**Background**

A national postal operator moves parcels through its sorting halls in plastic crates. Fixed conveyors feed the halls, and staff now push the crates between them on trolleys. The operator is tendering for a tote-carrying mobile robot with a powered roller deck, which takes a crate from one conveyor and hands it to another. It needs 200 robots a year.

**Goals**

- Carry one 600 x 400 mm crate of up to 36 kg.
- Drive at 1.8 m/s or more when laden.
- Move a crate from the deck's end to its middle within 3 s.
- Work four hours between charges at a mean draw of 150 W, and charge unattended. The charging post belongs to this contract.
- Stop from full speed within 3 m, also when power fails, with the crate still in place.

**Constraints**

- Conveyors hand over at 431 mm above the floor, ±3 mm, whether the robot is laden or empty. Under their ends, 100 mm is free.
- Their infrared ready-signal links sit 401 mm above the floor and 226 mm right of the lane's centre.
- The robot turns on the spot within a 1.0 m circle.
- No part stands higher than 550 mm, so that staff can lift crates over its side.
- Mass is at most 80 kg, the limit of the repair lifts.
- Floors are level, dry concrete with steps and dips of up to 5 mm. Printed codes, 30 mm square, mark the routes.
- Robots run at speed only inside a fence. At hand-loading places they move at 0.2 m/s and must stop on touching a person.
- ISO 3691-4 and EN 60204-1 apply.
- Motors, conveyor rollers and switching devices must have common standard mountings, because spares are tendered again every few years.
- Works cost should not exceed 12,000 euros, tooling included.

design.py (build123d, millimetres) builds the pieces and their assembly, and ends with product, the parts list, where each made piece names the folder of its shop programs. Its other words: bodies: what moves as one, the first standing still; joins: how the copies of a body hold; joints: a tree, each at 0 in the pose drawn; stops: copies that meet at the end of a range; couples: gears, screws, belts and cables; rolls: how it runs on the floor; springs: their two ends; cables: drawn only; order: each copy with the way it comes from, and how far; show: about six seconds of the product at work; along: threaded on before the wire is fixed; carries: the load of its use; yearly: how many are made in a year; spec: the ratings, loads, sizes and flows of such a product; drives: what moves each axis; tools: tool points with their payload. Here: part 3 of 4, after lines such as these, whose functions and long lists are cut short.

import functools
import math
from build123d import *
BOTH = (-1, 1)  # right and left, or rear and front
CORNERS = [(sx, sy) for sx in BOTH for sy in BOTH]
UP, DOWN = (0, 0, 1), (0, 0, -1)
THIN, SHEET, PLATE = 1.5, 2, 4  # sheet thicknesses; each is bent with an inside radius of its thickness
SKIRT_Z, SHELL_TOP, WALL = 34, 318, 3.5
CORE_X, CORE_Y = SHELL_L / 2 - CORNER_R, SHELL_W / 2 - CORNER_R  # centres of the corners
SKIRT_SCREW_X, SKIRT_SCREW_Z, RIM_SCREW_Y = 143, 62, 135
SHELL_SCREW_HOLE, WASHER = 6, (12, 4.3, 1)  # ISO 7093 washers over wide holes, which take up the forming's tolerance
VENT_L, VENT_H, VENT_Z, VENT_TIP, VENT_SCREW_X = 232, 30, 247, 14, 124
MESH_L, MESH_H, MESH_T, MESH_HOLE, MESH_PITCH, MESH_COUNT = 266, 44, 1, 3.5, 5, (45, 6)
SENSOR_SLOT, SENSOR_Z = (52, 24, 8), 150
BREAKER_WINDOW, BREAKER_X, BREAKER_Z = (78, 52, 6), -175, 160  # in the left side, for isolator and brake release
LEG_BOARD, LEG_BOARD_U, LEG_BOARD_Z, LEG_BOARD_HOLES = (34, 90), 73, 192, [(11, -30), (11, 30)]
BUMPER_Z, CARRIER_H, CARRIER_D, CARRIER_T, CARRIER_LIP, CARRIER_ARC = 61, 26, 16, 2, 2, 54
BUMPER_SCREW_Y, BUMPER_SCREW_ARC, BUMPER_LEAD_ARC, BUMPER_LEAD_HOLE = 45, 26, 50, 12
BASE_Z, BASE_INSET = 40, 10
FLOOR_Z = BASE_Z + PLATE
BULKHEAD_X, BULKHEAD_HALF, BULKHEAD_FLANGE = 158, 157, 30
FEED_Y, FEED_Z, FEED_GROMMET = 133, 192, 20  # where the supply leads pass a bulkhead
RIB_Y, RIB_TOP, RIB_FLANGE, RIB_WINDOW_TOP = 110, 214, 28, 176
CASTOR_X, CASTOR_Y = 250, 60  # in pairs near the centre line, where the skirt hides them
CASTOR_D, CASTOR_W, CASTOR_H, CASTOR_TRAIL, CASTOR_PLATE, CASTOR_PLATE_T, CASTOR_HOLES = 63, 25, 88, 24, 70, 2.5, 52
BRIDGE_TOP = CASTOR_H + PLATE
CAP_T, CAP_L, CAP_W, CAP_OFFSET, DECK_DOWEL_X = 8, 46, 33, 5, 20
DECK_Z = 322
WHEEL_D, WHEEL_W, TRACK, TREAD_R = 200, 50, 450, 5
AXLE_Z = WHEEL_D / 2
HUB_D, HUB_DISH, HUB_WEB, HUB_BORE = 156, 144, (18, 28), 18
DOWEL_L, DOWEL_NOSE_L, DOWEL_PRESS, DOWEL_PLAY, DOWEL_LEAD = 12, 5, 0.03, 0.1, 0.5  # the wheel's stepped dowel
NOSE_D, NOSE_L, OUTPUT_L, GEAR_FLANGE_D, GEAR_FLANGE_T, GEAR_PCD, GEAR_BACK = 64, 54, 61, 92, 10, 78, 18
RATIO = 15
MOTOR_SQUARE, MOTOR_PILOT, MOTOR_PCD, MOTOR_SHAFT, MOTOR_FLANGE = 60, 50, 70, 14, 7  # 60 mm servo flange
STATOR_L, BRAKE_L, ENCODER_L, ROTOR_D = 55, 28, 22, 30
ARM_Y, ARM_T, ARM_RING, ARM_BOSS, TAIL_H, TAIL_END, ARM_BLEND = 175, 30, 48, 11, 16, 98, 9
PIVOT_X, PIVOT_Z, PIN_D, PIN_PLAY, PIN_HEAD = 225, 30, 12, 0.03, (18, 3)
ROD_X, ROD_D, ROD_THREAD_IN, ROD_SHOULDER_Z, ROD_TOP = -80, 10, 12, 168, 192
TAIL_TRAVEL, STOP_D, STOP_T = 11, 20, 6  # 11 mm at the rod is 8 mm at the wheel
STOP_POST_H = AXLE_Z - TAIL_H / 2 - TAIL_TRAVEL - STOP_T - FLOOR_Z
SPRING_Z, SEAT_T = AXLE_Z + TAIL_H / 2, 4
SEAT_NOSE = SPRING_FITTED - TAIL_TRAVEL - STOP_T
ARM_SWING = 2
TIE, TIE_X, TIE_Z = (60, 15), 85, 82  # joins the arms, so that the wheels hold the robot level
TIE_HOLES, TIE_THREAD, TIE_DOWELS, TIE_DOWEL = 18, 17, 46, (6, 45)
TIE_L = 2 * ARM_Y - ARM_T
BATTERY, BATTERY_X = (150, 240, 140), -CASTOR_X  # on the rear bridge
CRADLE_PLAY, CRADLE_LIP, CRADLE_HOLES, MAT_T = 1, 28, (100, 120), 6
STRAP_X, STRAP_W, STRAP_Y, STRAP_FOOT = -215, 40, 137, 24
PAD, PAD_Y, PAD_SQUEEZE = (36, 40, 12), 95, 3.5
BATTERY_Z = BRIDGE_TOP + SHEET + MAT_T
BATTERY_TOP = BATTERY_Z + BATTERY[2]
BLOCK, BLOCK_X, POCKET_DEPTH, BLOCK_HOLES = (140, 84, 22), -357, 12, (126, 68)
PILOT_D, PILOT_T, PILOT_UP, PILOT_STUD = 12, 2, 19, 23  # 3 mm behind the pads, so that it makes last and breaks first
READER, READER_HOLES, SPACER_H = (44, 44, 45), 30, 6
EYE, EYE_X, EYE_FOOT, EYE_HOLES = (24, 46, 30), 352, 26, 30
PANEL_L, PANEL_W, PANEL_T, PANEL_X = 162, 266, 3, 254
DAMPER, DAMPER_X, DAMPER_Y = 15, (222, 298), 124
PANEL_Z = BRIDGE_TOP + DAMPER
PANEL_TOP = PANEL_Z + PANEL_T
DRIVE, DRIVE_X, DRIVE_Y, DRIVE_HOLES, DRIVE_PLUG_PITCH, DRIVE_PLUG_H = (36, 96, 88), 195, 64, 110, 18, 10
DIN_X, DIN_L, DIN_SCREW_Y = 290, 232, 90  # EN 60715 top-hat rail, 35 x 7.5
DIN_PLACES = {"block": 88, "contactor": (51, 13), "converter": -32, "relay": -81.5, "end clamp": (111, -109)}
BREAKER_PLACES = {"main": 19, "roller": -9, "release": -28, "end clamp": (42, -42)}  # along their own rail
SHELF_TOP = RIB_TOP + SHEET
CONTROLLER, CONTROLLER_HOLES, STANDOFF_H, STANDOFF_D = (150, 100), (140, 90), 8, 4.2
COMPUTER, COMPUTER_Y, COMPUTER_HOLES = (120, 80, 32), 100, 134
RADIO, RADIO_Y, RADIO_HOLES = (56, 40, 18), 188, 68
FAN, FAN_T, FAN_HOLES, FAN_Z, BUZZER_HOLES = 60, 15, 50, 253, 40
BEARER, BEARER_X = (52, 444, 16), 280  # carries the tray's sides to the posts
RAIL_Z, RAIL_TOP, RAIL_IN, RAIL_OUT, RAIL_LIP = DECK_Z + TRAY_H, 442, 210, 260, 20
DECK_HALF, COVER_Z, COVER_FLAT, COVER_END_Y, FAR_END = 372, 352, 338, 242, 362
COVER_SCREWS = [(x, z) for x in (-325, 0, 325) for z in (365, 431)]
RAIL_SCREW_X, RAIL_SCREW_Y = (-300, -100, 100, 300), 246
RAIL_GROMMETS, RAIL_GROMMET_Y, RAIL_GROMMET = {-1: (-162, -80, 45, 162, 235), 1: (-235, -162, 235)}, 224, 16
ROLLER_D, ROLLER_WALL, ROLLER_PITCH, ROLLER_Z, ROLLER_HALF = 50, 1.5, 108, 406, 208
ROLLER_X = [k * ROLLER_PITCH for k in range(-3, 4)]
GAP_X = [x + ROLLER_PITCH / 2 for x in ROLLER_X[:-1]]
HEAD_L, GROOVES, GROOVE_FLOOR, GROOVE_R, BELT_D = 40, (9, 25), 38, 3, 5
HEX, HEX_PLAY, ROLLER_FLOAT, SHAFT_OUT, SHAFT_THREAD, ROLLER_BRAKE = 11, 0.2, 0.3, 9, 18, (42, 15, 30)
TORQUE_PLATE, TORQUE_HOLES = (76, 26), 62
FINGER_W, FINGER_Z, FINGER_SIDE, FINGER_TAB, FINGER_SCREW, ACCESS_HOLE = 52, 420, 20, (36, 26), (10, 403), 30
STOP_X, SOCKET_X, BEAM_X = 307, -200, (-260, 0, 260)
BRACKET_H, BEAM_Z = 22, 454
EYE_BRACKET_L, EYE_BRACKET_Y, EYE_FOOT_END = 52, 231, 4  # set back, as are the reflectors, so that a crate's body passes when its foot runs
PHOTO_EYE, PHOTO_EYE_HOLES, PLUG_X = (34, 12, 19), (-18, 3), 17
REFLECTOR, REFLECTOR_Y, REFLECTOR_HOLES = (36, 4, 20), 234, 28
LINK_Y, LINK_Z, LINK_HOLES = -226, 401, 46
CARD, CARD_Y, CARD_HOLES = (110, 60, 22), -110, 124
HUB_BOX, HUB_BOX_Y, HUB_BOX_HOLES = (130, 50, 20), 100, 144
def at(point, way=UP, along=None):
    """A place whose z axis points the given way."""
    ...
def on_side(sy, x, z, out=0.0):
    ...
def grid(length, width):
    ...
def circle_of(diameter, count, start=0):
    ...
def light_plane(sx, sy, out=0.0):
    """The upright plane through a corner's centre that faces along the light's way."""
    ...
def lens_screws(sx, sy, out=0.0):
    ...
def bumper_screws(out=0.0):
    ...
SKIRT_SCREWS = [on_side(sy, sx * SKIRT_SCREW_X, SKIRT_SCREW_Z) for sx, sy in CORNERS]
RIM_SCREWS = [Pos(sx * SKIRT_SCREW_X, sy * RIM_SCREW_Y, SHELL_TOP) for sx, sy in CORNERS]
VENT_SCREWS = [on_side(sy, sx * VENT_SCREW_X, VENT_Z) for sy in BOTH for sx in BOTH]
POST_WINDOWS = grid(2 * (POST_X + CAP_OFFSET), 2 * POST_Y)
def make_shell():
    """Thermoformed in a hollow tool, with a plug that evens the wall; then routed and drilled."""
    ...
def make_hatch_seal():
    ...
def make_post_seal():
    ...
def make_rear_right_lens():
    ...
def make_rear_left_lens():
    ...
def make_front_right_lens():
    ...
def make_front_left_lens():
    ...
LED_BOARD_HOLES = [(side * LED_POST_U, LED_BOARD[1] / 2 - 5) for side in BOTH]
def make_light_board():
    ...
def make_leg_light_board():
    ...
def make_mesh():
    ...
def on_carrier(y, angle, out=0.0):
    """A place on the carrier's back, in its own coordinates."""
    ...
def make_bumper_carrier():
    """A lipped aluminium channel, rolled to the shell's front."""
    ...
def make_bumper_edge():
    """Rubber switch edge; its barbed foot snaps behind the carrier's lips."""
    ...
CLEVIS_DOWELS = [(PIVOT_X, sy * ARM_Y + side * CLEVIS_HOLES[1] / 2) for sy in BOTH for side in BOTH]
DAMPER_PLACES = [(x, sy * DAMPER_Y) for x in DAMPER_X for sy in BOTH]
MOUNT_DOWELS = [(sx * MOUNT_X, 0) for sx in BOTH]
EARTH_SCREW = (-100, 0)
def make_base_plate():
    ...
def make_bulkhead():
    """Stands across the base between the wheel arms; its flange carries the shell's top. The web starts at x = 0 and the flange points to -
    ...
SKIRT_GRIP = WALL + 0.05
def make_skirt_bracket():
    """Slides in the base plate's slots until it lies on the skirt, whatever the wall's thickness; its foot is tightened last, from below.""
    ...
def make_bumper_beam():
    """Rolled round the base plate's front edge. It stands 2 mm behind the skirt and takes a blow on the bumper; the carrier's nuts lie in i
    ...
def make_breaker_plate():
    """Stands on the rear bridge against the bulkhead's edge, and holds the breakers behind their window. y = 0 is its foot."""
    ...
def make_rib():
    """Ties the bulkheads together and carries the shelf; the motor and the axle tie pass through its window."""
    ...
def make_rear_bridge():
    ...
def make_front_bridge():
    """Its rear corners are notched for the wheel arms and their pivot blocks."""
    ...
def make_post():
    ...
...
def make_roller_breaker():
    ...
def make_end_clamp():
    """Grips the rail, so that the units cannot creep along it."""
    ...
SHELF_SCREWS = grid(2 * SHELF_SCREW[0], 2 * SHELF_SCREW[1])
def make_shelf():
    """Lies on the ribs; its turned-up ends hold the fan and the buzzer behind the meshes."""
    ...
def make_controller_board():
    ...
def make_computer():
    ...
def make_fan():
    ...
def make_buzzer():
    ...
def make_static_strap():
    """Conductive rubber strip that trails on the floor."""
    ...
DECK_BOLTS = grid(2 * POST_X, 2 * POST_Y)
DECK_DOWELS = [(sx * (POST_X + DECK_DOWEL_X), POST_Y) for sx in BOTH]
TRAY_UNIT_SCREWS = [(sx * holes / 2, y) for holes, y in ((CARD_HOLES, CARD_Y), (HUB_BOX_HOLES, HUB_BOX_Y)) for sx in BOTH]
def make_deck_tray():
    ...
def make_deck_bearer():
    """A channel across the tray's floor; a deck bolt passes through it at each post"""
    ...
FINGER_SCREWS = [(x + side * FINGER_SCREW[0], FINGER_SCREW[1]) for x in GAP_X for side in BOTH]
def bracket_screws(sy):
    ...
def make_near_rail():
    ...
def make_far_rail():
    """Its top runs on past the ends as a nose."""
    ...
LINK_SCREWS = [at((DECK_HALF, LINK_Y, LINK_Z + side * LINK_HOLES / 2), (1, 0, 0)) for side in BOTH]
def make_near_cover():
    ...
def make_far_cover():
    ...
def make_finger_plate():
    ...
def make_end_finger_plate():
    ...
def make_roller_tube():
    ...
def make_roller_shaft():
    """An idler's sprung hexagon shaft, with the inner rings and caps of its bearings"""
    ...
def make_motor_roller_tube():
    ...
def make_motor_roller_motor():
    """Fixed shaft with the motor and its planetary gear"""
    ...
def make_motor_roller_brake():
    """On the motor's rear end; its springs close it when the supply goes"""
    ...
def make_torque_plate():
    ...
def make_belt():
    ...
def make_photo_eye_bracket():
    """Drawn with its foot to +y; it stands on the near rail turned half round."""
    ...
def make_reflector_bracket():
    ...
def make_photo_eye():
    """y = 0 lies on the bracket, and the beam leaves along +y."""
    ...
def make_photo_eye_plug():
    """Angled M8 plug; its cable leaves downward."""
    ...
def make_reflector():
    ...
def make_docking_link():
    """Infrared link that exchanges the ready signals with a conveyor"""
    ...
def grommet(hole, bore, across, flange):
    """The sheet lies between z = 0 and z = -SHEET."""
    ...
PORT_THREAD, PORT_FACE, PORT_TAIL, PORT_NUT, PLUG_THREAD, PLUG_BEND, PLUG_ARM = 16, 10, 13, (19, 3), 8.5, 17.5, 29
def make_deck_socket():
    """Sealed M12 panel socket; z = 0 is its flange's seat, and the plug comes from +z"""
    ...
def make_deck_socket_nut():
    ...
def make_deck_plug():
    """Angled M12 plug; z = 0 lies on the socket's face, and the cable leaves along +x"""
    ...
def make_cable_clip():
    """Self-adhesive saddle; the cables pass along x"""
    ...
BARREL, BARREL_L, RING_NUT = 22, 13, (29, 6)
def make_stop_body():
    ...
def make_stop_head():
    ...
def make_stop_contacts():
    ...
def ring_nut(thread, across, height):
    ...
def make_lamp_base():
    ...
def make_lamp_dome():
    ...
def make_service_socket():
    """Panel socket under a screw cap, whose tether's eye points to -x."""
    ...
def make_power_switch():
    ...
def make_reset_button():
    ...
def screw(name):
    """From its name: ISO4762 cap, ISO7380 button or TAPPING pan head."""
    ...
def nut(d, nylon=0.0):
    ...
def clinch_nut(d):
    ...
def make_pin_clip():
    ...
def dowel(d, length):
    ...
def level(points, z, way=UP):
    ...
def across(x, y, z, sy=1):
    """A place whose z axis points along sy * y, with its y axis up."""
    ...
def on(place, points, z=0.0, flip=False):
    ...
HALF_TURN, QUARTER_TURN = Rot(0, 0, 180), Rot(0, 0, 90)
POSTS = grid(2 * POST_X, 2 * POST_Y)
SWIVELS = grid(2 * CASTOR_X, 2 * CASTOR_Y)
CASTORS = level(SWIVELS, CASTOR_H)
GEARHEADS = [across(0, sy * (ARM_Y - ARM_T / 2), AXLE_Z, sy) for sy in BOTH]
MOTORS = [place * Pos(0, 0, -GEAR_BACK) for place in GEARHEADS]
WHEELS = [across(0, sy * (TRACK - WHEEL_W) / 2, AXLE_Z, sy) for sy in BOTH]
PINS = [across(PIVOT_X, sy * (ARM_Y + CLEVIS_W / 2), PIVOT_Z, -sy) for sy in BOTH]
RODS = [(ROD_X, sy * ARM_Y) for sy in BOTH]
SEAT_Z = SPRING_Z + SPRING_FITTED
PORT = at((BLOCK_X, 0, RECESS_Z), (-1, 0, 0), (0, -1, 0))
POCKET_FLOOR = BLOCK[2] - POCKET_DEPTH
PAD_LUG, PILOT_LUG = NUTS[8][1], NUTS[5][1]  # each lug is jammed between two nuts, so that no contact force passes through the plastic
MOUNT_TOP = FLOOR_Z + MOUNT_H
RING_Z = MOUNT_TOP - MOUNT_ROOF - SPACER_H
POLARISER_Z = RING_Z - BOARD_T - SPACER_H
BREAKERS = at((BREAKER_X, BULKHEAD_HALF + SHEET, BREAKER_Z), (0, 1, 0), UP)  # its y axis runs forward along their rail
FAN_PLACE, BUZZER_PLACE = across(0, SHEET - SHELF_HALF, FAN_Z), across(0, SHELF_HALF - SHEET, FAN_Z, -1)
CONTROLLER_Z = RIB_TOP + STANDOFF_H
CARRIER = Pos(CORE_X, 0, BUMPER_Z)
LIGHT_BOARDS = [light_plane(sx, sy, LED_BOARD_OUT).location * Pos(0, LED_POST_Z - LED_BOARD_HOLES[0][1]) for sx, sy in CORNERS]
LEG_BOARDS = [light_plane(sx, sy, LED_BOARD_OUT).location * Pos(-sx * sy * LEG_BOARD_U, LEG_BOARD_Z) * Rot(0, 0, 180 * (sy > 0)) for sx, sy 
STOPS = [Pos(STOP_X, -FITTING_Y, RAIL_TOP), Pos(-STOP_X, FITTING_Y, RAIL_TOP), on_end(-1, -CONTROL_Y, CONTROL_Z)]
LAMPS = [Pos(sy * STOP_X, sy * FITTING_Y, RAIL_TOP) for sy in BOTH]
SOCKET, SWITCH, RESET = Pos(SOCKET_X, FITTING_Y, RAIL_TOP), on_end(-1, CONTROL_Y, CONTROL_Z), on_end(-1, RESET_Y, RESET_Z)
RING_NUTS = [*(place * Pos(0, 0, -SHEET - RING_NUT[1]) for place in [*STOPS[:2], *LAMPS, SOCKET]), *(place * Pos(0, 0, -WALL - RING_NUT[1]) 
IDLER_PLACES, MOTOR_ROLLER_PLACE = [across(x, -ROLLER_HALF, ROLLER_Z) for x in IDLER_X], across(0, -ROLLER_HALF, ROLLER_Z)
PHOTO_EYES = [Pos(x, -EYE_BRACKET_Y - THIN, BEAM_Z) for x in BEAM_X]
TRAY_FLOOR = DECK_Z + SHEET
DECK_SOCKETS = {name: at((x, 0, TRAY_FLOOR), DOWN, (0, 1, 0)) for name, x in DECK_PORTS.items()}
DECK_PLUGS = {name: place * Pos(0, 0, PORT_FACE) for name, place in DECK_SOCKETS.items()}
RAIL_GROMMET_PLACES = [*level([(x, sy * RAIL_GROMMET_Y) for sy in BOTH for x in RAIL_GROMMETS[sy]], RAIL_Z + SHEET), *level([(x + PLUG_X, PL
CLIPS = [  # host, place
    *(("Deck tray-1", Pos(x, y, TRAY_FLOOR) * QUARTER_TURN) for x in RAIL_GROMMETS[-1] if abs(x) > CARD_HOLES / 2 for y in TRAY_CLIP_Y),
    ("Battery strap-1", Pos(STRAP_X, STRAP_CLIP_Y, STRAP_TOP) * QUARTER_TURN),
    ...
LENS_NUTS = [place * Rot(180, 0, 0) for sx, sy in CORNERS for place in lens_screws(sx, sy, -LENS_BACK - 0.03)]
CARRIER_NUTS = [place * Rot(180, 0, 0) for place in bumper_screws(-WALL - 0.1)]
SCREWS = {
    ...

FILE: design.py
    "Shelf screw, thread lock": ("ISO7380 M4x6", level(SHELF_SCREWS, SHELF_TOP)),  # ends flush with its nut, above the leads under the rib's flange
    "Light board screw": ("TAPPING 2.9x9.5", [s for places, holes in ((LIGHT_BOARDS, LED_BOARD_HOLES), (LEG_BOARDS, LEG_BOARD_HOLES)) for place in places for s in on(place, holes, 0, True)]),
    "Lens screw": ("ISO7380 M3x12", [place for sx, sy in CORNERS for place in lens_screws(sx, sy)]),
    "Mesh screw": ("ISO7380 M4x12", VENT_SCREWS),
    "Bumper screw": ("ISO7380 M4x12", [place * Pos(0, 0, CARRIER_T + 0.3) for place in bumper_screws()]),
    "Shell screw, nylon patch lock": ("ISO7380 M4x10", [place * Pos(0, 0, WASHER[2]) for place in SKIRT_SCREWS + RIM_SCREWS]),
    "Rail screw, thread lock": ("ISO7380 M5x8", level([(x, sy * RAIL_SCREW_Y) for sy in BOTH for x in RAIL_SCREW_X], RAIL_Z - SHEET, DOWN)),
    "Card screw, nylon patch lock": ("ISO7380 M4x6", level(TRAY_UNIT_SCREWS, TRAY_FLOOR + 2)),
    "Roller screw, thread lock": ("ISO7380 M8x16", [across(0, RAIL_IN + SHEET, ROLLER_Z)]),
    "Torque plate screw, thread lock": ("ISO7380 M4x8", [across(side * TORQUE_HOLES / 2, -RAIL_IN, ROLLER_Z) for side in BOTH]),
    "Finger plate screw": ("TAPPING 2.9x6.5", [across(x, sy * (RAIL_IN + SHEET), z, sy) for sy in BOTH for x, z in FINGER_SCREWS]),
    "Beam bracket screw, thread lock": ("ISO7380 M4x6", level(bracket_screws(-1) + bracket_screws(1), RAIL_TOP + THIN)),
    "Photo eye screw, nylon patch lock": ("ISO7380 M3x16", [place * across(x, -PHOTO_EYE[1], 0, -1) for place in PHOTO_EYES for x in PHOTO_EYE_HOLES]),
    "Reflector screw, nylon patch lock": ("ISO7380 M3x8", [across(x + side * REFLECTOR_HOLES / 2, REFLECTOR_Y - REFLECTOR[1], BEAM_Z, -1) for x in BEAM_X for side in BOTH]),
    "Docking link screw, nylon patch lock": ("ISO7380 M4x8", LINK_SCREWS),
    "Cover screw, thread lock": ("ISO7380 M4x6", [across(x, sy * RAIL_OUT, z, sy) for sy in BOTH for x, z in COVER_SCREWS]),
    "Deck bolt, thread lock": ("ISO7380 M8x12", level(DECK_BOLTS, TRAY_FLOOR + SHEET)),
}


def seats(name):
    return next(places for full, (_, places) in SCREWS.items() if full.split(",")[0] == name)


def behind(places, grip, *hosts, side="Y"):
    """(host, place) of a clinch nut behind each screw; the hosts share the screws in the order of a coordinate."""
    ranked = sorted(places, key=lambda place: getattr(place.position, side))
    return [(hosts[k * len(hosts) // len(ranked)], place * Pos(0, 0, -grip) * Rot(180, 0, 0)) for k, place in enumerate(ranked)]


BRIDGES, BULKHEADS, RAILS = ("Rear bridge-1", "Front bridge-1"), ("Bulkhead-1", "Bulkhead-2"), ("Near rail-1", "Far rail-1")
CLINCHED = {
    3: [*behind(seats("Photo eye screw"), PHOTO_EYE[1] + THIN, *(f"Photo eye bracket-{n}" for n in (1, 2, 3)), side="X"),
        *behind(seats("Reflector screw"), REFLECTOR[1] + THIN, *(f"Reflector bracket-{n}" for n in (1, 2, 3)), side="X")],
    4: [*(pair for n, place in enumerate(SKIRT_SCREWS, 1) for pair in behind([place], SKIRT_GRIP + SHEET, f"Skirt bracket-{n}")),
        *(pair for k, place in enumerate(seats("Skirt bracket screw")) for pair in behind([place], PLATE + SHEET, f"Skirt bracket-{k // 2 + 1}")),
        *behind(RIM_SCREWS, WALL + SHEET, *BULKHEADS, side="X"), *behind(seats("Breaker rail screw"), 1 + SHEET, "Breaker plate-1"),
        *behind(seats("Shelf screw"), 2 * SHEET, "Rib-1", "Rib-2"), *behind(seats("Computer screw") + seats("Buzzer screw"), 2 + SHEET, "Shelf-1"),
        *behind(seats("Drive screw"), 2 + PANEL_T, "Electronics plate-1"), *behind(seats("Mounting rail screw"), 1 + PANEL_T, "Electronics plate-1"),
        *behind(seats("Card screw"), 2 + SHEET, "Deck tray-1"), *behind(seats("Cover screw") + seats("Beam bracket screw"), THIN + SHEET, *RAILS)],
    5: behind(seats("Rail screw"), 2 * SHEET, *RAILS),
    6: behind(seats("Castor screw"), CASTOR_PLATE_T + PLATE, *BRIDGES, side="X"),
}


def clinch_nuts(d):
    return placed([place for _, place in CLINCHED[d]], clinch_nut(d))


def placed(places, piece):
    return [place * piece for place in places]


def screws(name):
    return placed(SCREWS[name][1], screw(SCREWS[name][0]))


if __name__ == "__main__":
    assembly = Compound(children=[
        Pos(0, 0, BASE_Z) * make_base_plate(),  # Base plate-1
        *placed([Pos(-BULKHEAD_X, 0, FLOOR_Z) * HALF_TURN, Pos(BULKHEAD_X, 0, FLOOR_Z)], make_bulkhead()),  # Bulkhead
        *placed([Pos(0, -RIB_Y, FLOOR_Z) * HALF_TURN, Pos(0, RIB_Y, FLOOR_Z)], make_rib()),  # Rib
        Pos(-CASTOR_X, 0, FLOOR_Z) * make_rear_bridge(),  # Rear bridge-1
        Pos(CASTOR_X, 0, FLOOR_Z) * make_front_bridge(),  # Front bridge-1
        Pos(CORE_X, 0, BASE_Z) * make_bumper_beam(),  # Bumper beam-1
        across(BREAKER_X, BULKHEAD_HALF, BRIDGE_TOP) * make_breaker_plate(),  # Breaker plate-1
        at((BULKHEAD_X + SHEET, FEED_Y, FEED_Z), (1, 0, 0)) * grommet(FEED_GROMMET, 15, 25, 2),  # Bulkhead grommet-1
        *placed([Pos(sx * SKIRT_SCREW_X, 0, FLOOR_Z) * Rot(0, 0, 180 * (sy < 0)) for sx, sy in CORNERS], make_skirt_bracket()),  # Skirt bracket
        *placed(level(POSTS, BRIDGE_TOP), make_post()),  # Post
        *placed([Pos(x, y, DECK_Z - CAP_T) * Rot(0, 0, 180 * (x < 0)) for x, y in POSTS], make_post_cap()),  # Post cap
        *placed(level(DECK_DOWELS, DECK_Z - CAP_T), dowel(6, 14)),  # Deck dowel
        *placed(CASTORS, make_castor_plate()),  # Castor plate
        *placed(CASTORS, make_castor_fork()),  # Castor fork
        *placed(CASTORS, make_castor_wheel()),  # Castor wheel
        *placed([across(0, sy * ARM_Y, AXLE_Z, -1) for sy in BOTH], make_wheel_arm()),  # Wheel arm
        across(TIE_X, -TIE_L / 2, TIE_Z) * make_axle_tie(),  # Axle tie-1
        *placed([across(x, sy * (ARM_Y + ARM_T / 2), AXLE_Z + z, -sy) for sy in BOTH for x, z in ARM_TIE_DOWELS], dowel(*TIE_DOWEL)),  # Tie dowel
        *placed([across(PIVOT_X, sy * ARM_Y + side * ARM_T / 2, PIVOT_Z, side) for sy in BOTH for side in BOTH], make_pivot_bush()),  # Pivot bush
        *placed([at((PIVOT_X, sy * ARM_Y, FLOOR_Z), (1, 0, 0)) for sy in BOTH], make_pivot_block()),  # Pivot block
        *placed(level(CLEVIS_DOWELS, BASE_Z), dowel(5, 12)),  # Pivot block dowel
        *placed(PINS, make_pivot_pin()),  # Pivot pin
        *placed([place * Pos(0, 0, PIN_GROOVE + 0.025) * QUARTER_TURN for place in PINS], make_pin_clip()),  # Pin clip
        *placed(level(RODS, FLOOR_Z), make_stop_post()),  # Stop post
        *placed(level(RODS, ROD_Z) + level(RODS, SEAT_Z - SEAT_NOSE - STOP_T), make_rubber_stop()),  # Rubber stop
        *placed(level(RODS, ROD_Z), make_guide_rod()),  # Guide rod
        *placed(level(RODS, SPRING_Z), make_spring()),  # Suspension spring
        *placed(level(RODS, SEAT_Z), make_spring_seat()),  # Spring seat
        *placed(level(RODS, SEAT_Z + SEAT_T), nut(8, 2.4)),  # Preload nut
        *placed(GEARHEADS, make_gearhead_housing()),  # Gearhead housing
        *placed([place * Pos(0, 0, 37) for place in GEARHEADS], make_gearhead_bearing()),  # Gearhead crossed roller bearing
        *placed([place * Pos(0, 0, NOSE_L - 6) for place in GEARHEADS], make_gearhead_seal()),  # Gearhead lip seal
        *placed(GEARHEADS, make_gearhead_carrier()),  # Gearhead carrier
        *placed(GEARHEADS, make_gearhead_sun()),  # Gearhead sun
        *placed(MOTORS, make_motor_stator()),  # Motor stator
        *placed(MOTORS, make_motor_rotor()),  # Motor rotor
        *placed([place * Pos(0, 0, -STATOR_L) for place in MOTORS], make_motor_brake()),  # Motor brake
        *placed([place * Pos(0, 0, -STATOR_L - BRAKE_L) for place in MOTORS], make_motor_encoder()),  # Motor encoder
        *placed(WHEELS, make_wheel_hub()),  # Wheel hub
        *placed(WHEELS, make_wheel_tread()),  # Wheel tread

        *placed([place * Pos(*OUTPUT_DOWEL, HUB_WEB[1] - DOWEL_L) for place in WHEELS], make_wheel_dowel()),  # Wheel dowel
        Pos(BATTERY_X, 0, BRIDGE_TOP) * make_battery_cradle(),  # Battery cradle-1
        Pos(BATTERY_X, 0, BATTERY_Z - MAT_T) * make_battery_mat(),  # Battery mat-1
        Pos(BATTERY_X, 0, BATTERY_Z) * make_battery(),  # Battery-1
        *placed([Pos(STRAP_X, sy * PAD_Y, BATTERY_TOP - PAD_SQUEEZE) for sy in BOTH], make_battery_pad()),  # Battery pad
        Pos(STRAP_X, 0, BRIDGE_TOP) * make_battery_strap(),  # Battery strap-1
        Pos(BLOCK_X, 0, FLOOR_Z) * make_port_bracket(),  # Port bracket-1
        PORT * make_charge_block(),  # Charge block-1
        *placed(on(PORT, CONTACT_PLACES, POCKET_FLOOR), make_charge_pad()),  # Charge pad
        PORT * Pos(0, PILOT_UP, POCKET_FLOOR) * make_charge_pilot(),  # Charge pilot-1
        *placed([place * Rot(0, 0, -90) for place in on(PORT, CONTACT_PLACES, -PAD_LUG, True)], ring_lug(8)),  # Charge lug
        *placed(on(PORT, CONTACT_PLACES, 0, True) + on(PORT, CONTACT_PLACES, -PAD_LUG - 1, True), nut(8)),  # Charge pad nut
        PORT * Pos(0, PILOT_UP, -PILOT_LUG) * Rot(180, 0, 0) * Rot(0, 0, -90) * ring_lug(5),  # Pilot lug-1
        *placed([PORT * Pos(0, PILOT_UP, z) * Rot(180, 0, 0) for z in (0, -PILOT_LUG - 1)], nut(5)),  # Charge pilot nut
        Pos(*EARTH_SCREW, BASE_Z) * make_static_strap(),  # Static strap-1
        Pos(0, 0, FLOOR_Z) * make_code_window(),  # Code window-1
        across(0, 0, FLOOR_Z, -1) * make_camera_mount(),  # Camera mount-1
        *placed(level(MOUNT_DOWELS, BASE_Z), dowel(5, 12)),  # Camera dowel
        Pos(0, 0, MOUNT_TOP) * make_code_reader(),  # Code reader-1
        *placed([place for z in (RING_Z, POLARISER_Z) for place in level(grid(READER_HOLES, READER_HOLES), z)], tube(6, 3.2, SPACER_H)),  # Ring light spacer
        at((0, 0, RING_Z), DOWN) * make_ring_board(),  # Ring light board-1
        at((0, 0, POLARISER_Z), DOWN) * make_ring_light_polariser(),  # Ring light polariser-1
        Pos(EYE_X, 0, FLOOR_Z) * make_sensor_bracket(),  # Sensor bracket-1
        Pos(EYE_X, 0, SENSOR_Z) * make_obstacle_sensor(),  # Obstacle sensor-1
        *placed(level(DAMPER_PLACES, BRIDGE_TOP), make_damper()),  # Damper
        Pos(PANEL_X, 0, PANEL_Z) * make_electronics_plate(),  # Electronics plate-1
        *placed([Pos(DRIVE_X, sy * DRIVE_Y, PANEL_TOP) * Rot(0, 0, -90 * sy) for sy in BOTH], make_servo_drive()),  # Servo drive
        Pos(DIN_X, 0, PANEL_TOP) * make_din_rail(),  # Mounting rail-1
        Pos(DIN_X, DIN_PLACES["block"], PANEL_TOP) * make_distribution_block(),  # Distribution block-1
        *placed([Pos(DIN_X, y, PANEL_TOP) for y in DIN_PLACES["contactor"]], make_contactor()),  # Contactor
        Pos(DIN_X, DIN_PLACES["converter"], PANEL_TOP) * make_converter(),  # Logic converter-1
        Pos(DIN_X, DIN_PLACES["relay"], PANEL_TOP) * make_safety_relay(),  # Safety relay-1
        BREAKERS * make_breaker_rail(),  # Breaker rail-1
        BREAKERS * Pos(0, BREAKER_PLACES["main"]) * make_main_breaker(),  # Main breaker-1
        BREAKERS * Pos(0, BREAKER_PLACES["roller"]) * make_roller_breaker(),  # Roller breaker-1
        BREAKERS * Pos(0, BREAKER_PLACES["release"]) * make_brake_release_switch(),  # Brake release switch-1
        *placed([*(Pos(DIN_X, y, PANEL_TOP) for y in DIN_PLACES["end clamp"]), *(BREAKERS * Pos(0, y) for y in BREAKER_PLACES["end clamp"])], make_end_clamp()),  # End clamp
        Pos(0, 0, RIB_TOP) * make_shelf(),  # Shelf-1
        *placed(level(grid(*CONTROLLER_HOLES), RIB_TOP), tube(STANDOFF_D, 3, STANDOFF_H)),  # Controller standoff
        Pos(0, 0, CONTROLLER_Z) * make_controller_board(),  # Controller board-1
        Pos(0, COMPUTER_Y, SHELF_TOP) * make_computer(),  # Navigation computer-1
        Pos(0, RADIO_Y, SHELF_TOP) * lugged_box(RADIO, RADIO_HOLES),  # Radio-1
        FAN_PLACE * make_fan(),  # Fan-1
        *placed(on(FAN_PLACE, grid(FAN_HOLES, FAN_HOLES), -SHEET, True), nut(4, 1.8)),  # Fan nut
        BUZZER_PLACE * make_buzzer(),  # Buzzer-1
        make_shell(),  # Shell-1
        *placed(SKIRT_SCREWS + RIM_SCREWS, tube(*WASHER)),  # Shell washer
        Pos(0, 0, SHELL_TOP) * make_hatch_seal(),  # Hatch seal-1
        *placed(level(POST_WINDOWS, SHELL_TOP), make_post_seal()),  # Post seal
        light_plane(-1, -1).location * make_rear_right_lens(),  # Rear right lens-1
        light_plane(-1, 1).location * make_rear_left_lens(),  # Rear left lens-1
        light_plane(1, -1).location * make_front_right_lens(),  # Front right lens-1
        light_plane(1, 1).location * make_front_left_lens(),  # Front left lens-1
        *placed(LENS_NUTS, nut(3, 1.6)),  # Lens nut
        *placed(LIGHT_BOARDS, make_light_board()),  # Light board
        *placed(LEG_BOARDS, make_leg_light_board()),  # Leg light board
        *placed([on_side(sy, 0, VENT_Z, -WALL - MESH_T) for sy in BOTH], make_mesh()),  # Mesh
        *placed([place * Pos(0, 0, -WALL - MESH_T) * Rot(180, 0, 0) for place in VENT_SCREWS], nut(4, 1.8)),  # Mesh nut
        CARRIER * make_bumper_carrier(),  # Bumper carrier-1
        CARRIER * on_carrier(-CORE_Y, -BUMPER_LEAD_ARC, CARRIER_T) * grommet(BUMPER_LEAD_HOLE, 8, 16, 2),  # Bumper grommet-1
        CARRIER * make_bumper_edge(),  # Bumper edge-1
        *placed(CARRIER_NUTS, nut(4, 1.8)),  # Bumper nut
        SWITCH * make_power_switch(),  # Power switch-1
        RESET * make_reset_button(),  # Reset button-1
        RESET * Pos(0, 0, -WALL - 3) * ring_nut(8, 12, 3),  # Reset button nut-1
        *placed(STOPS, make_stop_body()),  # Stop button body
        *placed(STOPS, make_stop_head()),  # Stop button head
        *placed([*STOPS[:2], STOPS[2] * QUARTER_TURN], make_stop_contacts()),  # Stop button contacts
        *placed(RING_NUTS, ring_nut(BARREL, *RING_NUT)),  # Ring nut
        Pos(0, 0, DECK_Z) * make_deck_tray(),  # Deck tray-1
        *placed([Pos(-BEARER_X, 0, TRAY_FLOOR) * HALF_TURN, Pos(BEARER_X, 0, TRAY_FLOOR)], make_deck_bearer()),  # Deck bearer
        DECK_SOCKETS["service"] * make_deck_socket(),  # Deck service socket-1
        DECK_SOCKETS["signal"] * make_deck_socket(),  # Deck signal socket-1
        DECK_SOCKETS["power"] * make_deck_socket(),  # Deck power socket-1
        *placed([place * Pos(0, 0, SHEET) for place in DECK_SOCKETS.values()], make_deck_socket_nut()),  # Deck socket nut
        DECK_PLUGS["service"] * make_deck_plug(),  # Deck service plug-1
        DECK_PLUGS["signal"] * make_deck_plug(),  # Deck signal plug-1
        DECK_PLUGS["power"] * make_deck_plug(),  # Deck power plug-1
        Pos(0, CARD_Y, TRAY_FLOOR) * lugged_box(CARD, CARD_HOLES),  # Roller driver-1
        Pos(0, HUB_BOX_Y, TRAY_FLOOR) * lugged_box(HUB_BOX, HUB_BOX_HOLES),  # Deck junction box-1
        make_near_rail(),  # Near rail-1
        make_far_rail(),  # Far rail-1
        *placed(RAIL_GROMMET_PLACES, grommet(RAIL_GROMMET, 12, 21, 2)),  # Rail grommet
        *placed([place for _, place in CLIPS], make_cable_clip()),  # Cable clip
        make_near_cover(),  # Near cover-1
        make_far_cover(),  # Far cover-1
        *placed([Pos(x, 0, FINGER_Z) for x in GAP_X[1:-1]], make_finger_plate()),  # Finger plate
        *placed([Pos(x, 0, FINGER_Z) for x in (GAP_X[0], GAP_X[-1])], make_end_finger_plate()),  # End finger plate
        MOTOR_ROLLER_PLACE * make_motor_roller_tube(),  # Motor roller tube-1
        MOTOR_ROLLER_PLACE * make_motor_roller_motor(),  # Motor roller motor-1
        MOTOR_ROLLER_PLACE * Pos(0, 0, HEAD_L + 0.2) * make_motor_roller_brake(),  # Motor roller brake-1
        across(0, -RAIL_IN - SHEET, ROLLER_Z, -1) * make_torque_plate(),  # Torque plate-1
        *placed(IDLER_PLACES, make_roller_tube()),  # Roller tube
        *placed(IDLER_PLACES, make_roller_shaft()),  # Roller shaft
        *placed([across(x, GROOVES[k % 2] - ROLLER_HALF, ROLLER_Z) for k, x in enumerate(GAP_X)], make_belt()),  # Belt
        *placed([Pos(x, -EYE_BRACKET_Y, RAIL_TOP) * HALF_TURN for x in BEAM_X], make_photo_eye_bracket()),  # Photo eye bracket
        *placed(PHOTO_EYES, make_photo_eye()),  # Photo eye
        *placed(PHOTO_EYES, make_photo_eye_plug()),  # Photo eye plug
        *placed([Pos(x, REFLECTOR_Y, RAIL_TOP) for x in BEAM_X], make_reflector_bracket()),  # Reflector bracket
        *placed([Pos(x, REFLECTOR_Y, BEAM_Z) for x in BEAM_X], make_reflector()),  # Reflector
        *placed(LAMPS, make_lamp_base()),  # Lamp base
        *placed(LAMPS, make_lamp_dome()),  # Lamp dome
        SOCKET * make_service_socket(),  # Service socket-1
        at((DECK_HALF - THIN, LINK_Y, LINK_Z), (1, 0, 0), UP) * make_docking_link(),  # Docking link-1
        *clinch_nuts(3),  # Clinch nut M3
        *clinch_nuts(4),  # Clinch nut M4
        *clinch_nuts(5),  # Clinch nut M5
        *clinch_nuts(6),  # Clinch nut M6
        *screws("Castor screw, thread lock"),  # Castor screw, thread lock
        *screws("Stop post screw, thread lock"),  # Stop post screw, thread lock
        *screws("Gearhead screw"),  # Gearhead screw
        *screws("Motor screw"),  # Motor screw
        *screws("Tie screw, thread lock"),  # Tie screw, thread lock
        *screws("Wheel screw, thread lock"),  # Wheel screw, thread lock
        *screws("Pivot block screw, thread lock"),  # Pivot block screw, thread lock
        *screws("Reader screw"),  # Reader screw
        *screws("Camera mount screw, thread lock"),  # Camera mount screw, thread lock
        *screws("Cradle screw, thread lock"),  # Cradle screw, thread lock
        *screws("Strap screw, thread lock"),  # Strap screw, thread lock
        *screws("Charge block screw, thread lock"),  # Charge block screw, thread lock
        *screws("Bracket screw, thread lock"),  # Bracket screw, thread lock
        *screws("Earth screw, thread lock"),  # Earth screw, thread lock
        *screws("Skirt bracket screw, thread lock"),  # Skirt bracket screw, thread lock
        *screws("Breaker rail screw, thread lock"),  # Breaker rail screw, thread lock
        *screws("Obstacle sensor screw, nylon patch lock"),  # Obstacle sensor screw, nylon patch lock
        *screws("Drive screw, thread lock"),  # Drive screw, thread lock
        *screws("Mounting rail screw, thread lock"),  # Mounting rail screw, thread lock
        *screws("Damper screw, thread lock"),  # Damper screw, thread lock
        *screws("Controller screw, thread lock"),  # Controller screw, thread lock
        *screws("Computer screw, nylon patch lock"),  # Computer screw, nylon patch lock
        *screws("Fan screw"),  # Fan screw
        *screws("Buzzer screw, nylon patch lock"),  # Buzzer screw, nylon patch lock
        *screws("Shelf screw, thread lock"),  # Shelf screw, thread lock
        *screws("Light board screw"),  # Light board screw
        *screws("Lens screw"),  # Lens screw
        *screws("Mesh screw"),  # Mesh screw
        *screws("Bumper screw"),  # Bumper screw
        *screws("Shell screw, nylon patch lock"),  # Shell screw, nylon patch lock
        *screws("Rail screw, thread lock"),  # Rail screw, thread lock
        *screws("Card screw, nylon patch lock"),  # Card screw, nylon patch lock
        *screws("Roller screw, thread lock"),  # Roller screw, thread lock
        *screws("Torque plate screw, thread lock"),  # Torque plate screw, thread lock
        *screws("Finger plate screw"),  # Finger plate screw
        *screws("Beam bracket screw, thread lock"),  # Beam bracket screw, thread lock
        *screws("Photo eye screw, nylon patch lock"),
        *screws("Reflector screw, nylon patch lock"),  # Reflector screw, nylon patch lock
        *screws("Docking link screw, nylon patch lock"),  # Docking link screw, nylon patch lock
        *screws("Cover screw, thread lock"),  # Cover screw, thread lock
        *screws("Deck bolt, thread lock"),  # Deck bolt, thread lock
    ])


# ---------------------------------------------------------------- product


def copy(name, *numbers):
    return [f"{name}-{k}" for k in numbers or (1,)]


def run(name, first, last):
    return copy(name, *range(first, last + 1))


def made(name, material, finish, **more):
    return {name: {"folder": name.lower().replace(" ", "_"), "material": material, "finish": finish, **more}}


def bought(name, what, material, finish, grams, threads=(), **more):
    return {name: {"bought": what, "material": material, "finish": finish, "grams": grams, **({"threads": list(threads)} if threads else {}), **more}}


def thread(d, start, end, male=False, pitch=None):
    return {"male": male, "d": d, "pitch": pitch or {3: 0.5, 4: 0.7, 5: 0.8, 6: 1, 8: 1.25}[d], "from": list(start), "to": list(end)}


def tapped(d, points, z0, z1):
    return [thread(d, (x, y, z0), (x, y, z1)) for x, y in points]


def way_of(place, sign=1):
    return [round(sign * v, 5) for v in Plane(place).z_dir]


def put(copies, way=UP, travel=60, **more):
    return {"put": copies, "from": list(way), "travel": travel, **more}


def drive_in(name, first=1, last=None):
    """Steps for the screws of one name, one for each way that they come from."""
    standard, places = SCREWS[name]
    ways = {}
    for k in range(first, (last or len(places)) + 1):
        ways.setdefault(tuple(way_of(places[k - 1])), []).append(f"{name}-{k}")
    return [put(copies, way, float(standard.split("x")[-1]) + 2) for way, copies in ways.items()]


def group(name, steps, **move):
    return [{"group": name, "steps": steps}, {"put": ["@" + name], **move}]


STEEL, SOFT_STEEL, MACHINED, FOLDED = "mild steel S235", "steel DC01", "aluminium 6061-T6", "aluminium 5052-H32"
BLACK, FRAME_GREY, ZINC = "#0d100f paint", "dark grey paint", "zinc steel"
CASTOR = "swivel castor, top plate 70 x 70, 63 x 25 polyurethane, 80 kg"
GEARHEAD = "planetary wheel gearbox 64 mm, two stages 15:1, flange output on a crossed roller bearing, 30 N m"
MOTOR = "brushless servo motor 60 mm, 24 V 200 W, 0.64 N m, 3000 rpm, with spring-applied brake 0.64 N m and encoder 2500 lines"
MOTOR_ROLLER = "motor roller 50 mm, brushless 24 V 40 W, planetary gear 20:1, Hall encoder, 2 N m, 115 rpm, with spring-applied brake 4 N m"
IDLER = "conveyor roller 50 x 1.5, 420 between frames, two-groove head, 6002 bearings, sprung 11 mm hexagon shaft"
PORT_KINDS = {"service": "A, 5 pins, 4 A", "signal": "A, 17 pins, 1.5 A", "power": "T, 4 pins, 12 A"}  # no plug fits another's socket
STOP_BUTTON = "emergency stop button with tall collar and flat 40 mm head, for a 22.3 mm hole, twist release, 2 NC"
LAMP, PHOTO_EYE_UNIT = "dome signal lamp 22 mm, LED green, 24 V 0.5 W", "retro-reflective photoelectric sensor 24 V, PNP, with angled M8 plug"
BARREL_THREAD = [thread(BARREL, (0, 0, -BARREL_L), (0, 0, -0.5), True, 1.5)]
DARK_SCREWS = ("Lens screw", "Mesh screw", "Shell screw, nylon patch lock", "Cover screw, thread lock", "Docking link screw, nylon patch lock", "Reflector screw, nylon patch lock")
LENSES = ["Rear right lens", "Rear left lens", "Front right lens", "Front left lens"]
SIDES = {1: "right", 2: "left"}

PIECES = {
    **made("Base plate", STEEL, FRAME_GREY), **made("Bulkhead", STEEL, FRAME_GREY), **made("Rib", STEEL, FRAME_GREY),
    **made("Rear bridge", STEEL, FRAME_GREY), **made("Front bridge", STEEL, FRAME_GREY), **made("Post", STEEL, FRAME_GREY), **made("Post cap", STEEL, FRAME_GREY),
    **made("Bumper beam", STEEL, FRAME_GREY), **made("Breaker plate", STEEL, FRAME_GREY), **made("Skirt bracket", SOFT_STEEL, ZINC),
    **made("Wheel arm", MACHINED, "aluminium"), **made("Axle tie", MACHINED, "aluminium"), **made("Pivot block", MACHINED, "black anodised aluminium"), **made("Pivot pin", "steel C45", "blackened steel"),
    **made("Stop post", "free-cutting steel 11SMnPb30", ZINC, threads=tapped(8, [(0, 0)], 0, STOP_POST_H)), **made("Rubber stop", "rubber NR", "black rubber"),
    **made("Guide rod", "free-cutting steel 11SMnPb30", ZINC, threads=[thread(8, (0, 0, z0), (0, 0, z1), True) for z0, z1 in ((-ROD_THREAD_IN, -RELIEF[1]), (ROD_PLAIN + RELIEF[1], ROD_L))]),
    **made("Suspension spring", "spring steel", "blackened steel"), **made("Spring seat", MACHINED, "aluminium"),
    **made("Wheel hub", MACHINED, "aluminium"), **made("Wheel tread", "rubber", "#0f7a5e rubber"), **made("Wheel dowel", "stainless steel 303", "stainless steel"),
    **made("Battery cradle", SOFT_STEEL, ZINC), **made("Battery strap", SOFT_STEEL, ZINC),
    **made("Battery mat", "rubber EPDM", "black rubber"), **made("Battery pad", "foam", "black rubber"),
    **made("Port bracket", STEEL, ZINC), **made("Charge block", "acetal (POM)", "black plastic"),
    **made("Charge pad", "copper", "nickel"), **made("Charge pilot", "brass C360", "brass"),
    **made("Code window", "acrylic", "clear"), **made("Camera mount", MACHINED, "aluminium"), **made("Ring light board", "FR4", "white plastic"),
    **made("Ring light polariser", "acrylic", "dark grey plastic"),
    **made("Sensor bracket", STEEL, ZINC), **made("Electronics plate", FOLDED, "aluminium"), **made("Shelf", FOLDED, "aluminium"),
    **made("Controller board", "FR4", "green plastic"), **made("Light board", "FR4", "white plastic"), **made("Leg light board", "FR4", "white plastic"),
    **made("Hatch seal", "foam", "black rubber"), **made("Post seal", "foam", "black rubber"),
    **made("Shell", "ABS", "#34474f paint"), **made("Mesh", SOFT_STEEL, BLACK), **made("Bumper carrier", "aluminium 6063-T6", "aluminium"),
    **{name: piece for lens_name in LENSES for name, piece in made(lens_name, "PC", "#d2ffe8 plastic").items()},
    **made("Deck tray", SOFT_STEEL, BLACK), **made("Deck bearer", STEEL, BLACK), **made("Near rail", SOFT_STEEL, BLACK), **made("Far rail", SOFT_STEEL, BLACK),
    **made("Near cover", FOLDED, BLACK), **made("Far cover", FOLDED, BLACK),
    **made("Finger plate", FOLDED, "aluminium"), **made("End finger plate", FOLDED, "aluminium"), **made("Torque plate", STEEL, ZINC),
    **made("Photo eye bracket", SOFT_STEEL, BLACK), **made("Reflector bracket", SOFT_STEEL, BLACK),
    **bought("Castor plate", CASTOR, "steel", "blackened steel", 130), **bought("Castor fork", CASTOR, "steel", "blackened steel", 150), **bought("Castor wheel", CASTOR, "polyurethane", "black plastic", 90),
    **bought("Pivot bush", "flanged composite bush 12 x 14 x 12, flange 20", "bronze", "bronze", 5),
    **bought("Gearhead housing", GEARHEAD, "aluminium", "aluminium", 620, tapped(5, circle_of(GEAR_PCD, 4), 0, -GEAR_FLANGE_T) + tapped(4, circle_of(MOTOR_PCD, 4, 45), -GEAR_BACK, 12 - GEAR_BACK)),
    **bought("Gearhead crossed roller bearing", GEARHEAD, "steel", "steel", 90), **bought("Gearhead lip seal", GEARHEAD, "nbr", "black rubber", 10),
    **bought("Gearhead carrier", GEARHEAD, "steel", "blackened steel", 420, tapped(5, OUTPUT_SCREWS, OUTPUT_L, OUTPUT_L - 12)), **bought("Gearhead sun", GEARHEAD, "steel", "steel", 100),
    **bought("Motor stator", MOTOR, "aluminium", "black paint", 620), **bought("Motor rotor", MOTOR, "steel", "steel", 330),
    **bought("Motor brake", MOTOR, "steel", "black paint", 380), **bought("Motor encoder", MOTOR, "pa6", "black plastic", 90),
    **bought("Battery", "LiFePO4 battery pack 25.6 V 30 Ah, 60 A peak, with BMS protection, fuse and thermistor", "abs", "#1f4f9a plastic", 7000),
    **bought("Charge lug", "ring terminal M8, 6 mm2", "copper", "tin", 2.6), **bought("Pilot lug", "ring terminal M5, 1 mm2", "copper", "tin", 1.2),
    **bought("Static strap", "conductive rubber earthing strap 16 x 2", "rubber", "black rubber", 4),
    **bought("Code reader", "floor code reading camera, global shutter, 60 Hz, polarising filter, 24 V 3 W", "aluminium", "black paint", 160, tapped(3, grid(READER_HOLES, READER_HOLES), 0, 7)),
    **bought("Ring light spacer", "aluminium spacer 3.2 x 6 x 6", "aluminium", "aluminium", 0.3),
    **bought("Obstacle sensor", "time-of-flight obstacle sensor, 4 m, 100 degrees wide, warning and stop zones, two self-monitored outputs, CAN, 24 V 2 W", "abs", "black plastic", 60,
             [thread(4, (0, sy * EYE_HOLES / 2, 0), (9, sy * EYE_HOLES / 2, 0)) for sy in BOTH]),
    **bought("Damper", "rubber buffer mount 15 x 15 M4, stud 10 mm and tapped hole", "steel", "black rubber", 8, [thread(4, (0, 0, 0), (0, 0, -10), True), *tapped(4, [(0, 0)], DAMPER, DAMPER - 6)]),
    **bought("Servo drive", "servo drive 24 V, 15 A, 30 A peak, CANopen, quick stop and safe torque off inputs, brake output with a supply of its own", "aluminium", "black paint", 380),
    **bought("Mounting rail", "DIN rail 35 x 7.5, 232 long", "zinc steel", ZINC, 75), **bought("End clamp", "snap-on end clamp, DIN rail clip", "pa6", "grey plastic", 8),
    **bought("Breaker rail", "DIN rail 35 x 7.5, 100 long", "zinc steel", ZINC, 32),
    **bought("Main breaker", "DC circuit breaker and isolator, 2 poles, 40 A, lockable, DIN rail clip", "pa6", "white plastic", 220),
    **bought("Brake release switch", "latching changeover switch, 2 poles, 16 A, DIN rail clip", "pa6", "white plastic", 80),
    **bought("Distribution block", "distribution block, 2 poles, 100 A, DIN rail clip", "pa6", "grey plastic", 100),
    **bought("Roller breaker", "DC circuit breaker, 2 poles, 6 A, DIN rail clip", "pa6", "white plastic", 110),
    **bought("Contactor", "DC contactor 63 A, coil 24 V with diode, mirror contact, DIN rail clip", "pa6", "grey plastic", 260),
    **bought("Logic converter", "DC converter 18 to 36 V in, 24 V 4 A out, fused, DIN rail clip", "pa6", "grey plastic", 280),
    **bought("Safety relay", "safety relay 24 V, two inputs of two channels, instant and delayed contacts 6 A, monitored reset, DIN rail clip", "pa6", "yellow plastic", 300),
    **bought("Navigation computer", "fanless embedded computer 24 V 12 W", "aluminium", "black paint", 420),
    **bought("Radio", "Wi-Fi client module with built-in antenna, 5 V 2 W", "abs", "white plastic", 50),
    **bought("Fan", "fan 60 x 15, 24 V 2 W", "pa6", "black plastic", 45), **bought("Buzzer", "piezo buzzer 24 V 0.3 W", "abs", "black plastic", 12),
    **bought("Bumper edge", "rubber safety edge 38 x 25 with snap foot, two channels", "rubber", "#3d4652 rubber", 260),
    **bought("Power switch", "latching push switch 22 mm, 24 V 2 A", "pa6", "#1c2328 plastic", 25, BARREL_THREAD),
    **bought("Reset button", "push button 8 mm, 24 V 0.5 A", "pa6", "black plastic", 4, [thread(8, (0, 0, -12), (0, 0, -0.5), True, 0.75)]),
    **bought("Reset button nut", "panel nut M8 x 0.75", "brass", "nickel", 1, [thread(8, (0, 0, 0), (0, 0, 3), False, 0.75)]),
    **bought("Stop button body", STOP_BUTTON, "pa6", "#2a3138 plastic", 16, BARREL_THREAD), **bought("Stop button head", STOP_BUTTON, "pa6", "#a81c24 plastic", 14),
    **bought("Stop button contacts", STOP_BUTTON, "pa6", "grey plastic", 28),
    **bought("Ring nut", "ring nut M22 x 1.5", "pa6", "grey plastic", 3, [thread(BARREL, (0, 0, 0), (0, 0, RING_NUT[1]), False, 1.5)]),
    **{name: piece for port, kind in PORT_KINDS.items() for name, piece in {
        **bought(f"Deck {port} socket", f"circular connector M12 {kind}, panel, rear mount, IP67", "brass", "nickel", 20,
                 [thread(PORT_THREAD, (0, 0, 0), (0, 0, PORT_FACE), True, 1.5), thread(12, (0, 0, 1), (0, 0, PORT_FACE), False, 1)]),
        **bought(f"Deck {port} plug", f"circular cable plug M12 {kind}, angled", "pa6", "black plastic", 23, [thread(12, (0, 0, -PLUG_THREAD), (0, 0, 0), True, 1)])}.items()},
    **bought("Deck socket nut", "panel nut M16 x 1.5", "brass", "nickel", 2.8, [thread(PORT_THREAD, (0, 0, 0), (0, 0, PORT_NUT[1]), False, 1.5)]),
    **bought("Shell washer", "large washer ISO7093 M4, 12 x 1", "mild steel", "blackened steel", 0.77),
    **bought("Bulkhead grommet", "rubber grommet for a 20 mm hole, 20 x 15, 2 mm panel", "rubber", "black rubber", 1.99, flexible=True),
    **bought("Rail grommet", "rubber grommet for a 16 mm hole, 16 x 12, 2 mm panel", "rubber", "black rubber", 1.44, flexible=True),
    **bought("Bumper grommet", "rubber grommet for a 12 mm hole, 12 x 8, 2 mm panel", "rubber", "black rubber", 0.95, flexible=True),
    **bought("Cable clip", "self-adhesive cable saddle 20 x 20", "pa6", "white plastic", 1.3),
    **bought("Roller driver", "motor roller driver card 24 V 4 A, with brake output", "abs", "grey plastic", 120),
    **bought("Deck junction box", "passive sensor junction box, 10 ports, 24 V", "pa6", "yellow plastic", 160),
    **bought("Roller tube", IDLER, "zinc steel", ZINC, 850), **bought("Roller shaft", IDLER, "zinc steel", ZINC, 390),
    **bought("Motor roller tube", MOTOR_ROLLER, "zinc steel", ZINC, 950), **bought("Motor roller brake", MOTOR_ROLLER, "steel", "blackened steel", 200),
    **bought("Motor roller motor", MOTOR_ROLLER, "steel", "steel", 1200, tapped(8, [(0, 0)], ROLLER_HALF + RAIL_IN, ROLLER_HALF + RAIL_IN - SHAFT_THREAD)),
    **bought("Belt", "elastic round drive belt 5 mm, endless, 325 long", "TPU", "green rubber", 8, flexible=True),
    **bought("Photo eye", PHOTO_EYE_UNIT, "abs", "black plastic", 14), **bought("Photo eye plug", PHOTO_EYE_UNIT, "pa6", "#b8502a plastic", 5),
    **bought("Reflector", "prism reflector 36 x 20", "acrylic", "#dfe3f2 plastic", 4),
    **bought("Lamp base", LAMP, "pa6", "#12382a plastic", 18, BARREL_THREAD), **bought("Lamp dome", LAMP, "pc", "#eafff0 plastic", 8),
    **bought("Service socket", "USB panel socket 22 mm with screw cap", "pa6", "#1c2328 plastic", 22, BARREL_THREAD),
    **bought("Docking link", "infrared data link 24 V, 4 bit", "abs", "black plastic", 30, tapped(4, [(side * LINK_HOLES / 2, 0) for side in BOTH], 0, -9)),
    **{name: {"bought": standard} for name, standard in {
        "Deck dowel": "ISO2338 6x14", "Camera dowel": "ISO2338 5x12", "Pivot block dowel": "ISO2338 5x12", "Tie dowel": "ISO2338 6x45",
        "Pin clip": "DIN6799 10", "Preload nut": "ISO7040 M8", "Charge pad nut": "ISO4032 M8",
        "Charge pilot nut": "ISO4032 M5", "Mesh nut": "ISO10511 M4", "Lens nut": "ISO10511 M3", "Bumper nut": "ISO10511 M4", "Controller standoff": "STANDOFF M3x8",
        "Fan nut": "ISO10511 M4"}.items()},
    **{f"Clinch nut M{d}": {"bought": f"CLINCH M{d}"} for d in CLINCHED},
    **{name: {"bought": standard, **({"finish": "blackened steel"} if name in DARK_SCREWS else {})} for name, (standard, _) in SCREWS.items()},
}

ROLLERS = [f"roller {k}" for k in range(1, 8)]
PULLEYS = [*run("Roller tube", 1, 3), "Motor roller tube-1", *run("Roller tube", 4, 6)]

BODIES = {"chassis": ["Base plate-1"], "axle": ["Axle tie-1", *run("Tie screw, thread lock", 1, 4), *run("Tie dowel", 1, 4)]}
JOINTS = [{"name": "suspension", "type": "hinge", "on": "chassis", "moves": "axle", "at": [PIVOT_X, 0, PIVOT_Z], "axis": [0, 1, 0], "range": [-ARM_SWING, ARM_SWING], "holds_by": "load"}]
COUPLES, JOINS = [], []

for n, side in SIDES.items():
    BODIES["axle"] += [*(f"{name}-{n}" for name in ("Wheel arm", "Gearhead housing", "Gearhead crossed roller bearing", "Gearhead lip seal", "Motor stator", "Motor brake", "Motor encoder")),
                       *run("Pivot bush", 2 * n - 1, 2 * n), *run("Gearhead screw", 4 * n - 3, 4 * n), *run("Motor screw", 4 * n - 3, 4 * n)]
    BODIES[f"{side} wheel"] = [f"Wheel hub-{n}", f"Wheel tread-{n}", f"Gearhead carrier-{n}", f"Wheel dowel-{n}", *run("Wheel screw, thread lock", 7 * n - 6, 7 * n)]
    BODIES[f"{side} rotor"] = [f"Motor rotor-{n}", f"Gearhead sun-{n}"]
    JOINTS += [
        {"name": f"{side} wheel", "type": "hinge", "on": "axle", "moves": f"{side} wheel", "at": [0, BOTH[n - 1] * TRACK / 2, AXLE_Z], "axis": [0, 1, 0]},
        {"name": f"{side} rotor", "type": "hinge", "on": "axle", "moves": f"{side} rotor", "at": [0, BOTH[n - 1] * RIB_Y, AXLE_Z], "axis": [0, 1, 0]},
    ]
    COUPLES.append({"follows": f"{side} rotor", "drive": f"{side} wheel", "ratio": RATIO, "between": [f"Gearhead sun-{n}", f"Gearhead carrier-{n}"], "unit": True})
    JOINS += [[f"Wheel tread-{n}", f"Wheel hub-{n}", "overmould"], [f"Wheel dowel-{n}", f"Wheel hub-{n}", "press"],
              *([pin, f"Pivot block-{n}", "press"] for pin in run("Pivot block dowel", 2 * n - 1, 2 * n)),
              *([pin, host, "press"] for pin in run("Tie dowel", 2 * n - 1, 2 * n) for host in ("Axle tie-1", f"Wheel arm-{n}")),
              [f"Rubber stop-{n}", f"Stop post-{n}", "glue"], [f"Rubber stop-{n + 2}", f"Spring seat-{n}", "glue"],
              *([bush, f"Wheel arm-{n}", "press"] for bush in run("Pivot bush", 2 * n - 1, 2 * n))]
    JOINS += [[f"Deck bearer-{n}", "Deck tray-1", "weld"]]  # spot welds
    # MIG fillet welds, stitched, here and at the posts
    JOINS += [[BRIDGES[n - 1], "Base plate-1", "weld"], [f"Bulkhead-{n}", "Base plate-1", "weld"], [f"Rib-{n}", "Base plate-1", "weld"], [f"Rib-{n}", "Bulkhead-1", "weld"], [f"Rib-{n}", "Bulkhead-2", "weld"]]
for n, (x, y) in enumerate(SWIVELS, 1):
    BODIES[f"castor fork {n}"], BODIES[f"castor wheel {n}"] = copy("Castor fork", n), copy("Castor wheel", n)
    JOINTS += [
        {"name": f"castor swivel {n}", "type": "hinge", "on": "chassis", "moves": f"castor fork {n}", "at": [x, y, CASTOR_H - 10], "axis": [0, 0, 1]},
        {"name": f"castor wheel {n}", "type": "hinge", "on": f"castor fork {n}", "moves": f"castor wheel {n}", "at": [x - CASTOR_TRAIL, y, CASTOR_D / 2], "axis": [0, 1, 0]},
    ]
    JOINS += [[f"Post-{n}", BRIDGES[x > 0], "weld"], [f"Post cap-{n}", f"Post-{n}", "weld"], [f"Post seal-{n}", "Shell-1", "glue"]]
for name, x, pulley in zip(ROLLERS, ROLLER_X, PULLEYS):
    BODIES[name] = [pulley]
    JOINTS.append({"name": name, "type": "hinge", "on": "chassis", "moves": name, "at": [x, 0, ROLLER_Z], "axis": [0, 1, 0]})
for belt, (driver, follower) in ((3, (3, 2)), (2, (2, 1)), (1, (1, 0)), (4, (3, 4)), (5, (4, 5)), (6, (5, 6))):
    COUPLES.append({"follows": ROLLERS[follower], "drive": ROLLERS[driver], "between": [PULLEYS[follower], PULLEYS[driver]], "belt": f"Belt-{belt}"})
DIN_UNITS = ["Distribution block-1", "Contactor-1", "Contactor-2", "Logic converter-1", "Safety relay-1", "End clamp-1", "End clamp-2"]
BREAKER_UNITS = ["Main breaker-1", "Roller breaker-1", "Brake release switch-1", "End clamp-3", "End clamp-4"]
JOINS += [
    ["Bumper beam-1", "Base plate-1", "weld"], ["Breaker plate-1", "Rear bridge-1", "weld"], ["Breaker plate-1", "Bulkhead-1", "weld"],
    ["Deck dowel-1", "Post cap-2", "press"], ["Deck dowel-2", "Post cap-4", "press"], *([pin, "Camera mount-1", "press"] for pin in run("Camera dowel", 1, 2)),
    ["Code window-1", "Base plate-1", "glue"], *([pad, "Battery strap-1", "glue"] for pad in run("Battery pad", 1, 2)), ["Bumper edge-1", "Bumper carrier-1", "snap"], ["Hatch seal-1", "Shell-1", "glue"],
    *([unit, "Mounting rail-1", "snap"] for unit in DIN_UNITS), *([unit, "Breaker rail-1", "snap"] for unit in BREAKER_UNITS),
    *([post, "Shelf-1", "press"] for post in run("Controller standoff", 1, 4)),
    *([f"Clinch nut M{d}-{k}", host, "press"] for d, nuts in CLINCHED.items() for k, (host, _) in enumerate(nuts, 1)),
    *([f"Rail grommet-{k}", RAILS[place.position.Y > 0], "snap"] for k, place in enumerate(RAIL_GROMMET_PLACES, 1)),
    ["Battery mat-1", "Battery cradle-1", "glue"], ["Bumper grommet-1", "Bumper carrier-1", "snap"], ["Bulkhead grommet-1", "Bulkhead-2", "snap"],
    *([f"Cable clip-{k}", host, "glue"] for k, (host, _) in enumerate(CLIPS, 1)),
]


def pressed(host):
    """A sheet piece takes its clinch nuts; those of a rail come in between its lips."""
    moves = {}
    for d, nuts in CLINCHED.items():
        for k, (owner, place) in enumerate(nuts, 1):
            if owner == host:
                way, (_, y, z) = way_of(place), place.position
                path = [*[(0, 6 * way[1], 0)] * bool(way[1]), (0, 0, round(ROLLER_Z - 6 - z, 3)), (0, math.copysign(60, y), 0)] if host in RAILS else [tuple(10 * v for v in way)]
                moves.setdefault(tuple(path), []).append(f"Clinch nut M{d}-{k}")
    return [{"put": [host]}, *({"put": copies, "path": [list(move) for move in path]} for path, copies in moves.items())]


def lower(host, travel):
    return group(host.lower(), pressed(host), **{"from": list(UP), "travel": travel})


def clip_steps(host):
    return [put([f"Cable clip-{k}"], way_of(place), 15) for k, (owner, place) in enumerate(CLIPS, 1) if owner == host]


def drive_steps(n):
    out, back = (0, BOTH[n - 1], 0), (0, -BOTH[n - 1], 0)
    gearhead = [f"Gearhead {part}-{n}" for part in ("housing", "crossed roller bearing", "lip seal", "carrier", "sun")]
    return [
        *group(f"drive {n}", [
            {"put": copy("Wheel arm", n)}, put(copy("Pivot bush", 2 * n - 1), (0, -1, 0), 15), put(copy("Pivot bush", 2 * n), (0, 1, 0), 15),
            put(copy("Pivot block", n), UP, 70), put(run("Pivot block dowel", 2 * n - 1, 2 * n), DOWN, 12), put(copy("Pivot pin", n), out, 65), put(copy("Pin clip", n), DOWN, 25),
            put(gearhead, back, 70), *drive_in("Gearhead screw", 4 * n - 3, 4 * n),
            put([f"Motor {part}-{n}" for part in ("stator", "rotor", "brake", "encoder")], back, 35), *drive_in("Motor screw", 4 * n - 3, 4 * n),
        ], path=[[0, 0, 26], [0, 235 * out[1], 0]]),
        *drive_in("Pivot block screw, thread lock", 4 * n - 3, 4 * n),
        *[put(["Axle tie-1"], back, 450)] * (n == 1), put(run("Tie dowel", 2 * n - 1, 2 * n), out, 50), *drive_in("Tie screw, thread lock", 2 * n - 1, 2 * n),
        *group(f"wheel {n}", [{"put": copy("Wheel hub", n)}, put(copy("Wheel tread", n), out),
                              put(copy("Wheel dowel", n), back, 30)],  # pressed down to a flat anvil under the hub's web
               **{"from": list(out), "travel": 70}),
        *drive_in("Wheel screw, thread lock", 7 * n - 6, 7 * n),
        put(copy("Guide rod", n), UP, 70), put(copy("Suspension spring", n), UP, 100),
        *group(f"spring seat {n}", [{"put": copy("Spring seat", n)}, put(copy("Rubber stop", n + 2), DOWN, 10)], **{"from": list(UP), "travel": 80}),
        put(copy("Preload nut", n), UP, 20),
    ]


def lens_steps(n):
    way = light_plane(*CORNERS[n - 1]).location
    first, last = (sum(len(lens_screws(*corner)) for corner in CORNERS[:k]) for k in (n - 1, n))
    inward, leg = way_of(way, -1), n <= len(LEG_BOARDS)
    return [put(copy(LENSES[n - 1]), inward), *drive_in("Lens screw", first + 1, last), *(put(copy("Lens nut", k + 1), way_of(LENS_NUTS[k]), 45) for k in range(first, last)),
            put([f"Light board-{n}", *[f"Leg light board-{n}"] * leg], inward, 20), *drive_in("Light board screw", 2 * n - 1, 2 * n), *(drive_in("Light board screw", 2 * n + 7, 2 * n + 8) if leg else [])]


def under_rail(copies, sy, drop):
    return {"put": copies, "path": [[0, 0, -drop], [0, 60 * sy, 0]]}


REARWARD, INWARD = way_of(SWITCH), way_of(SWITCH, -1)
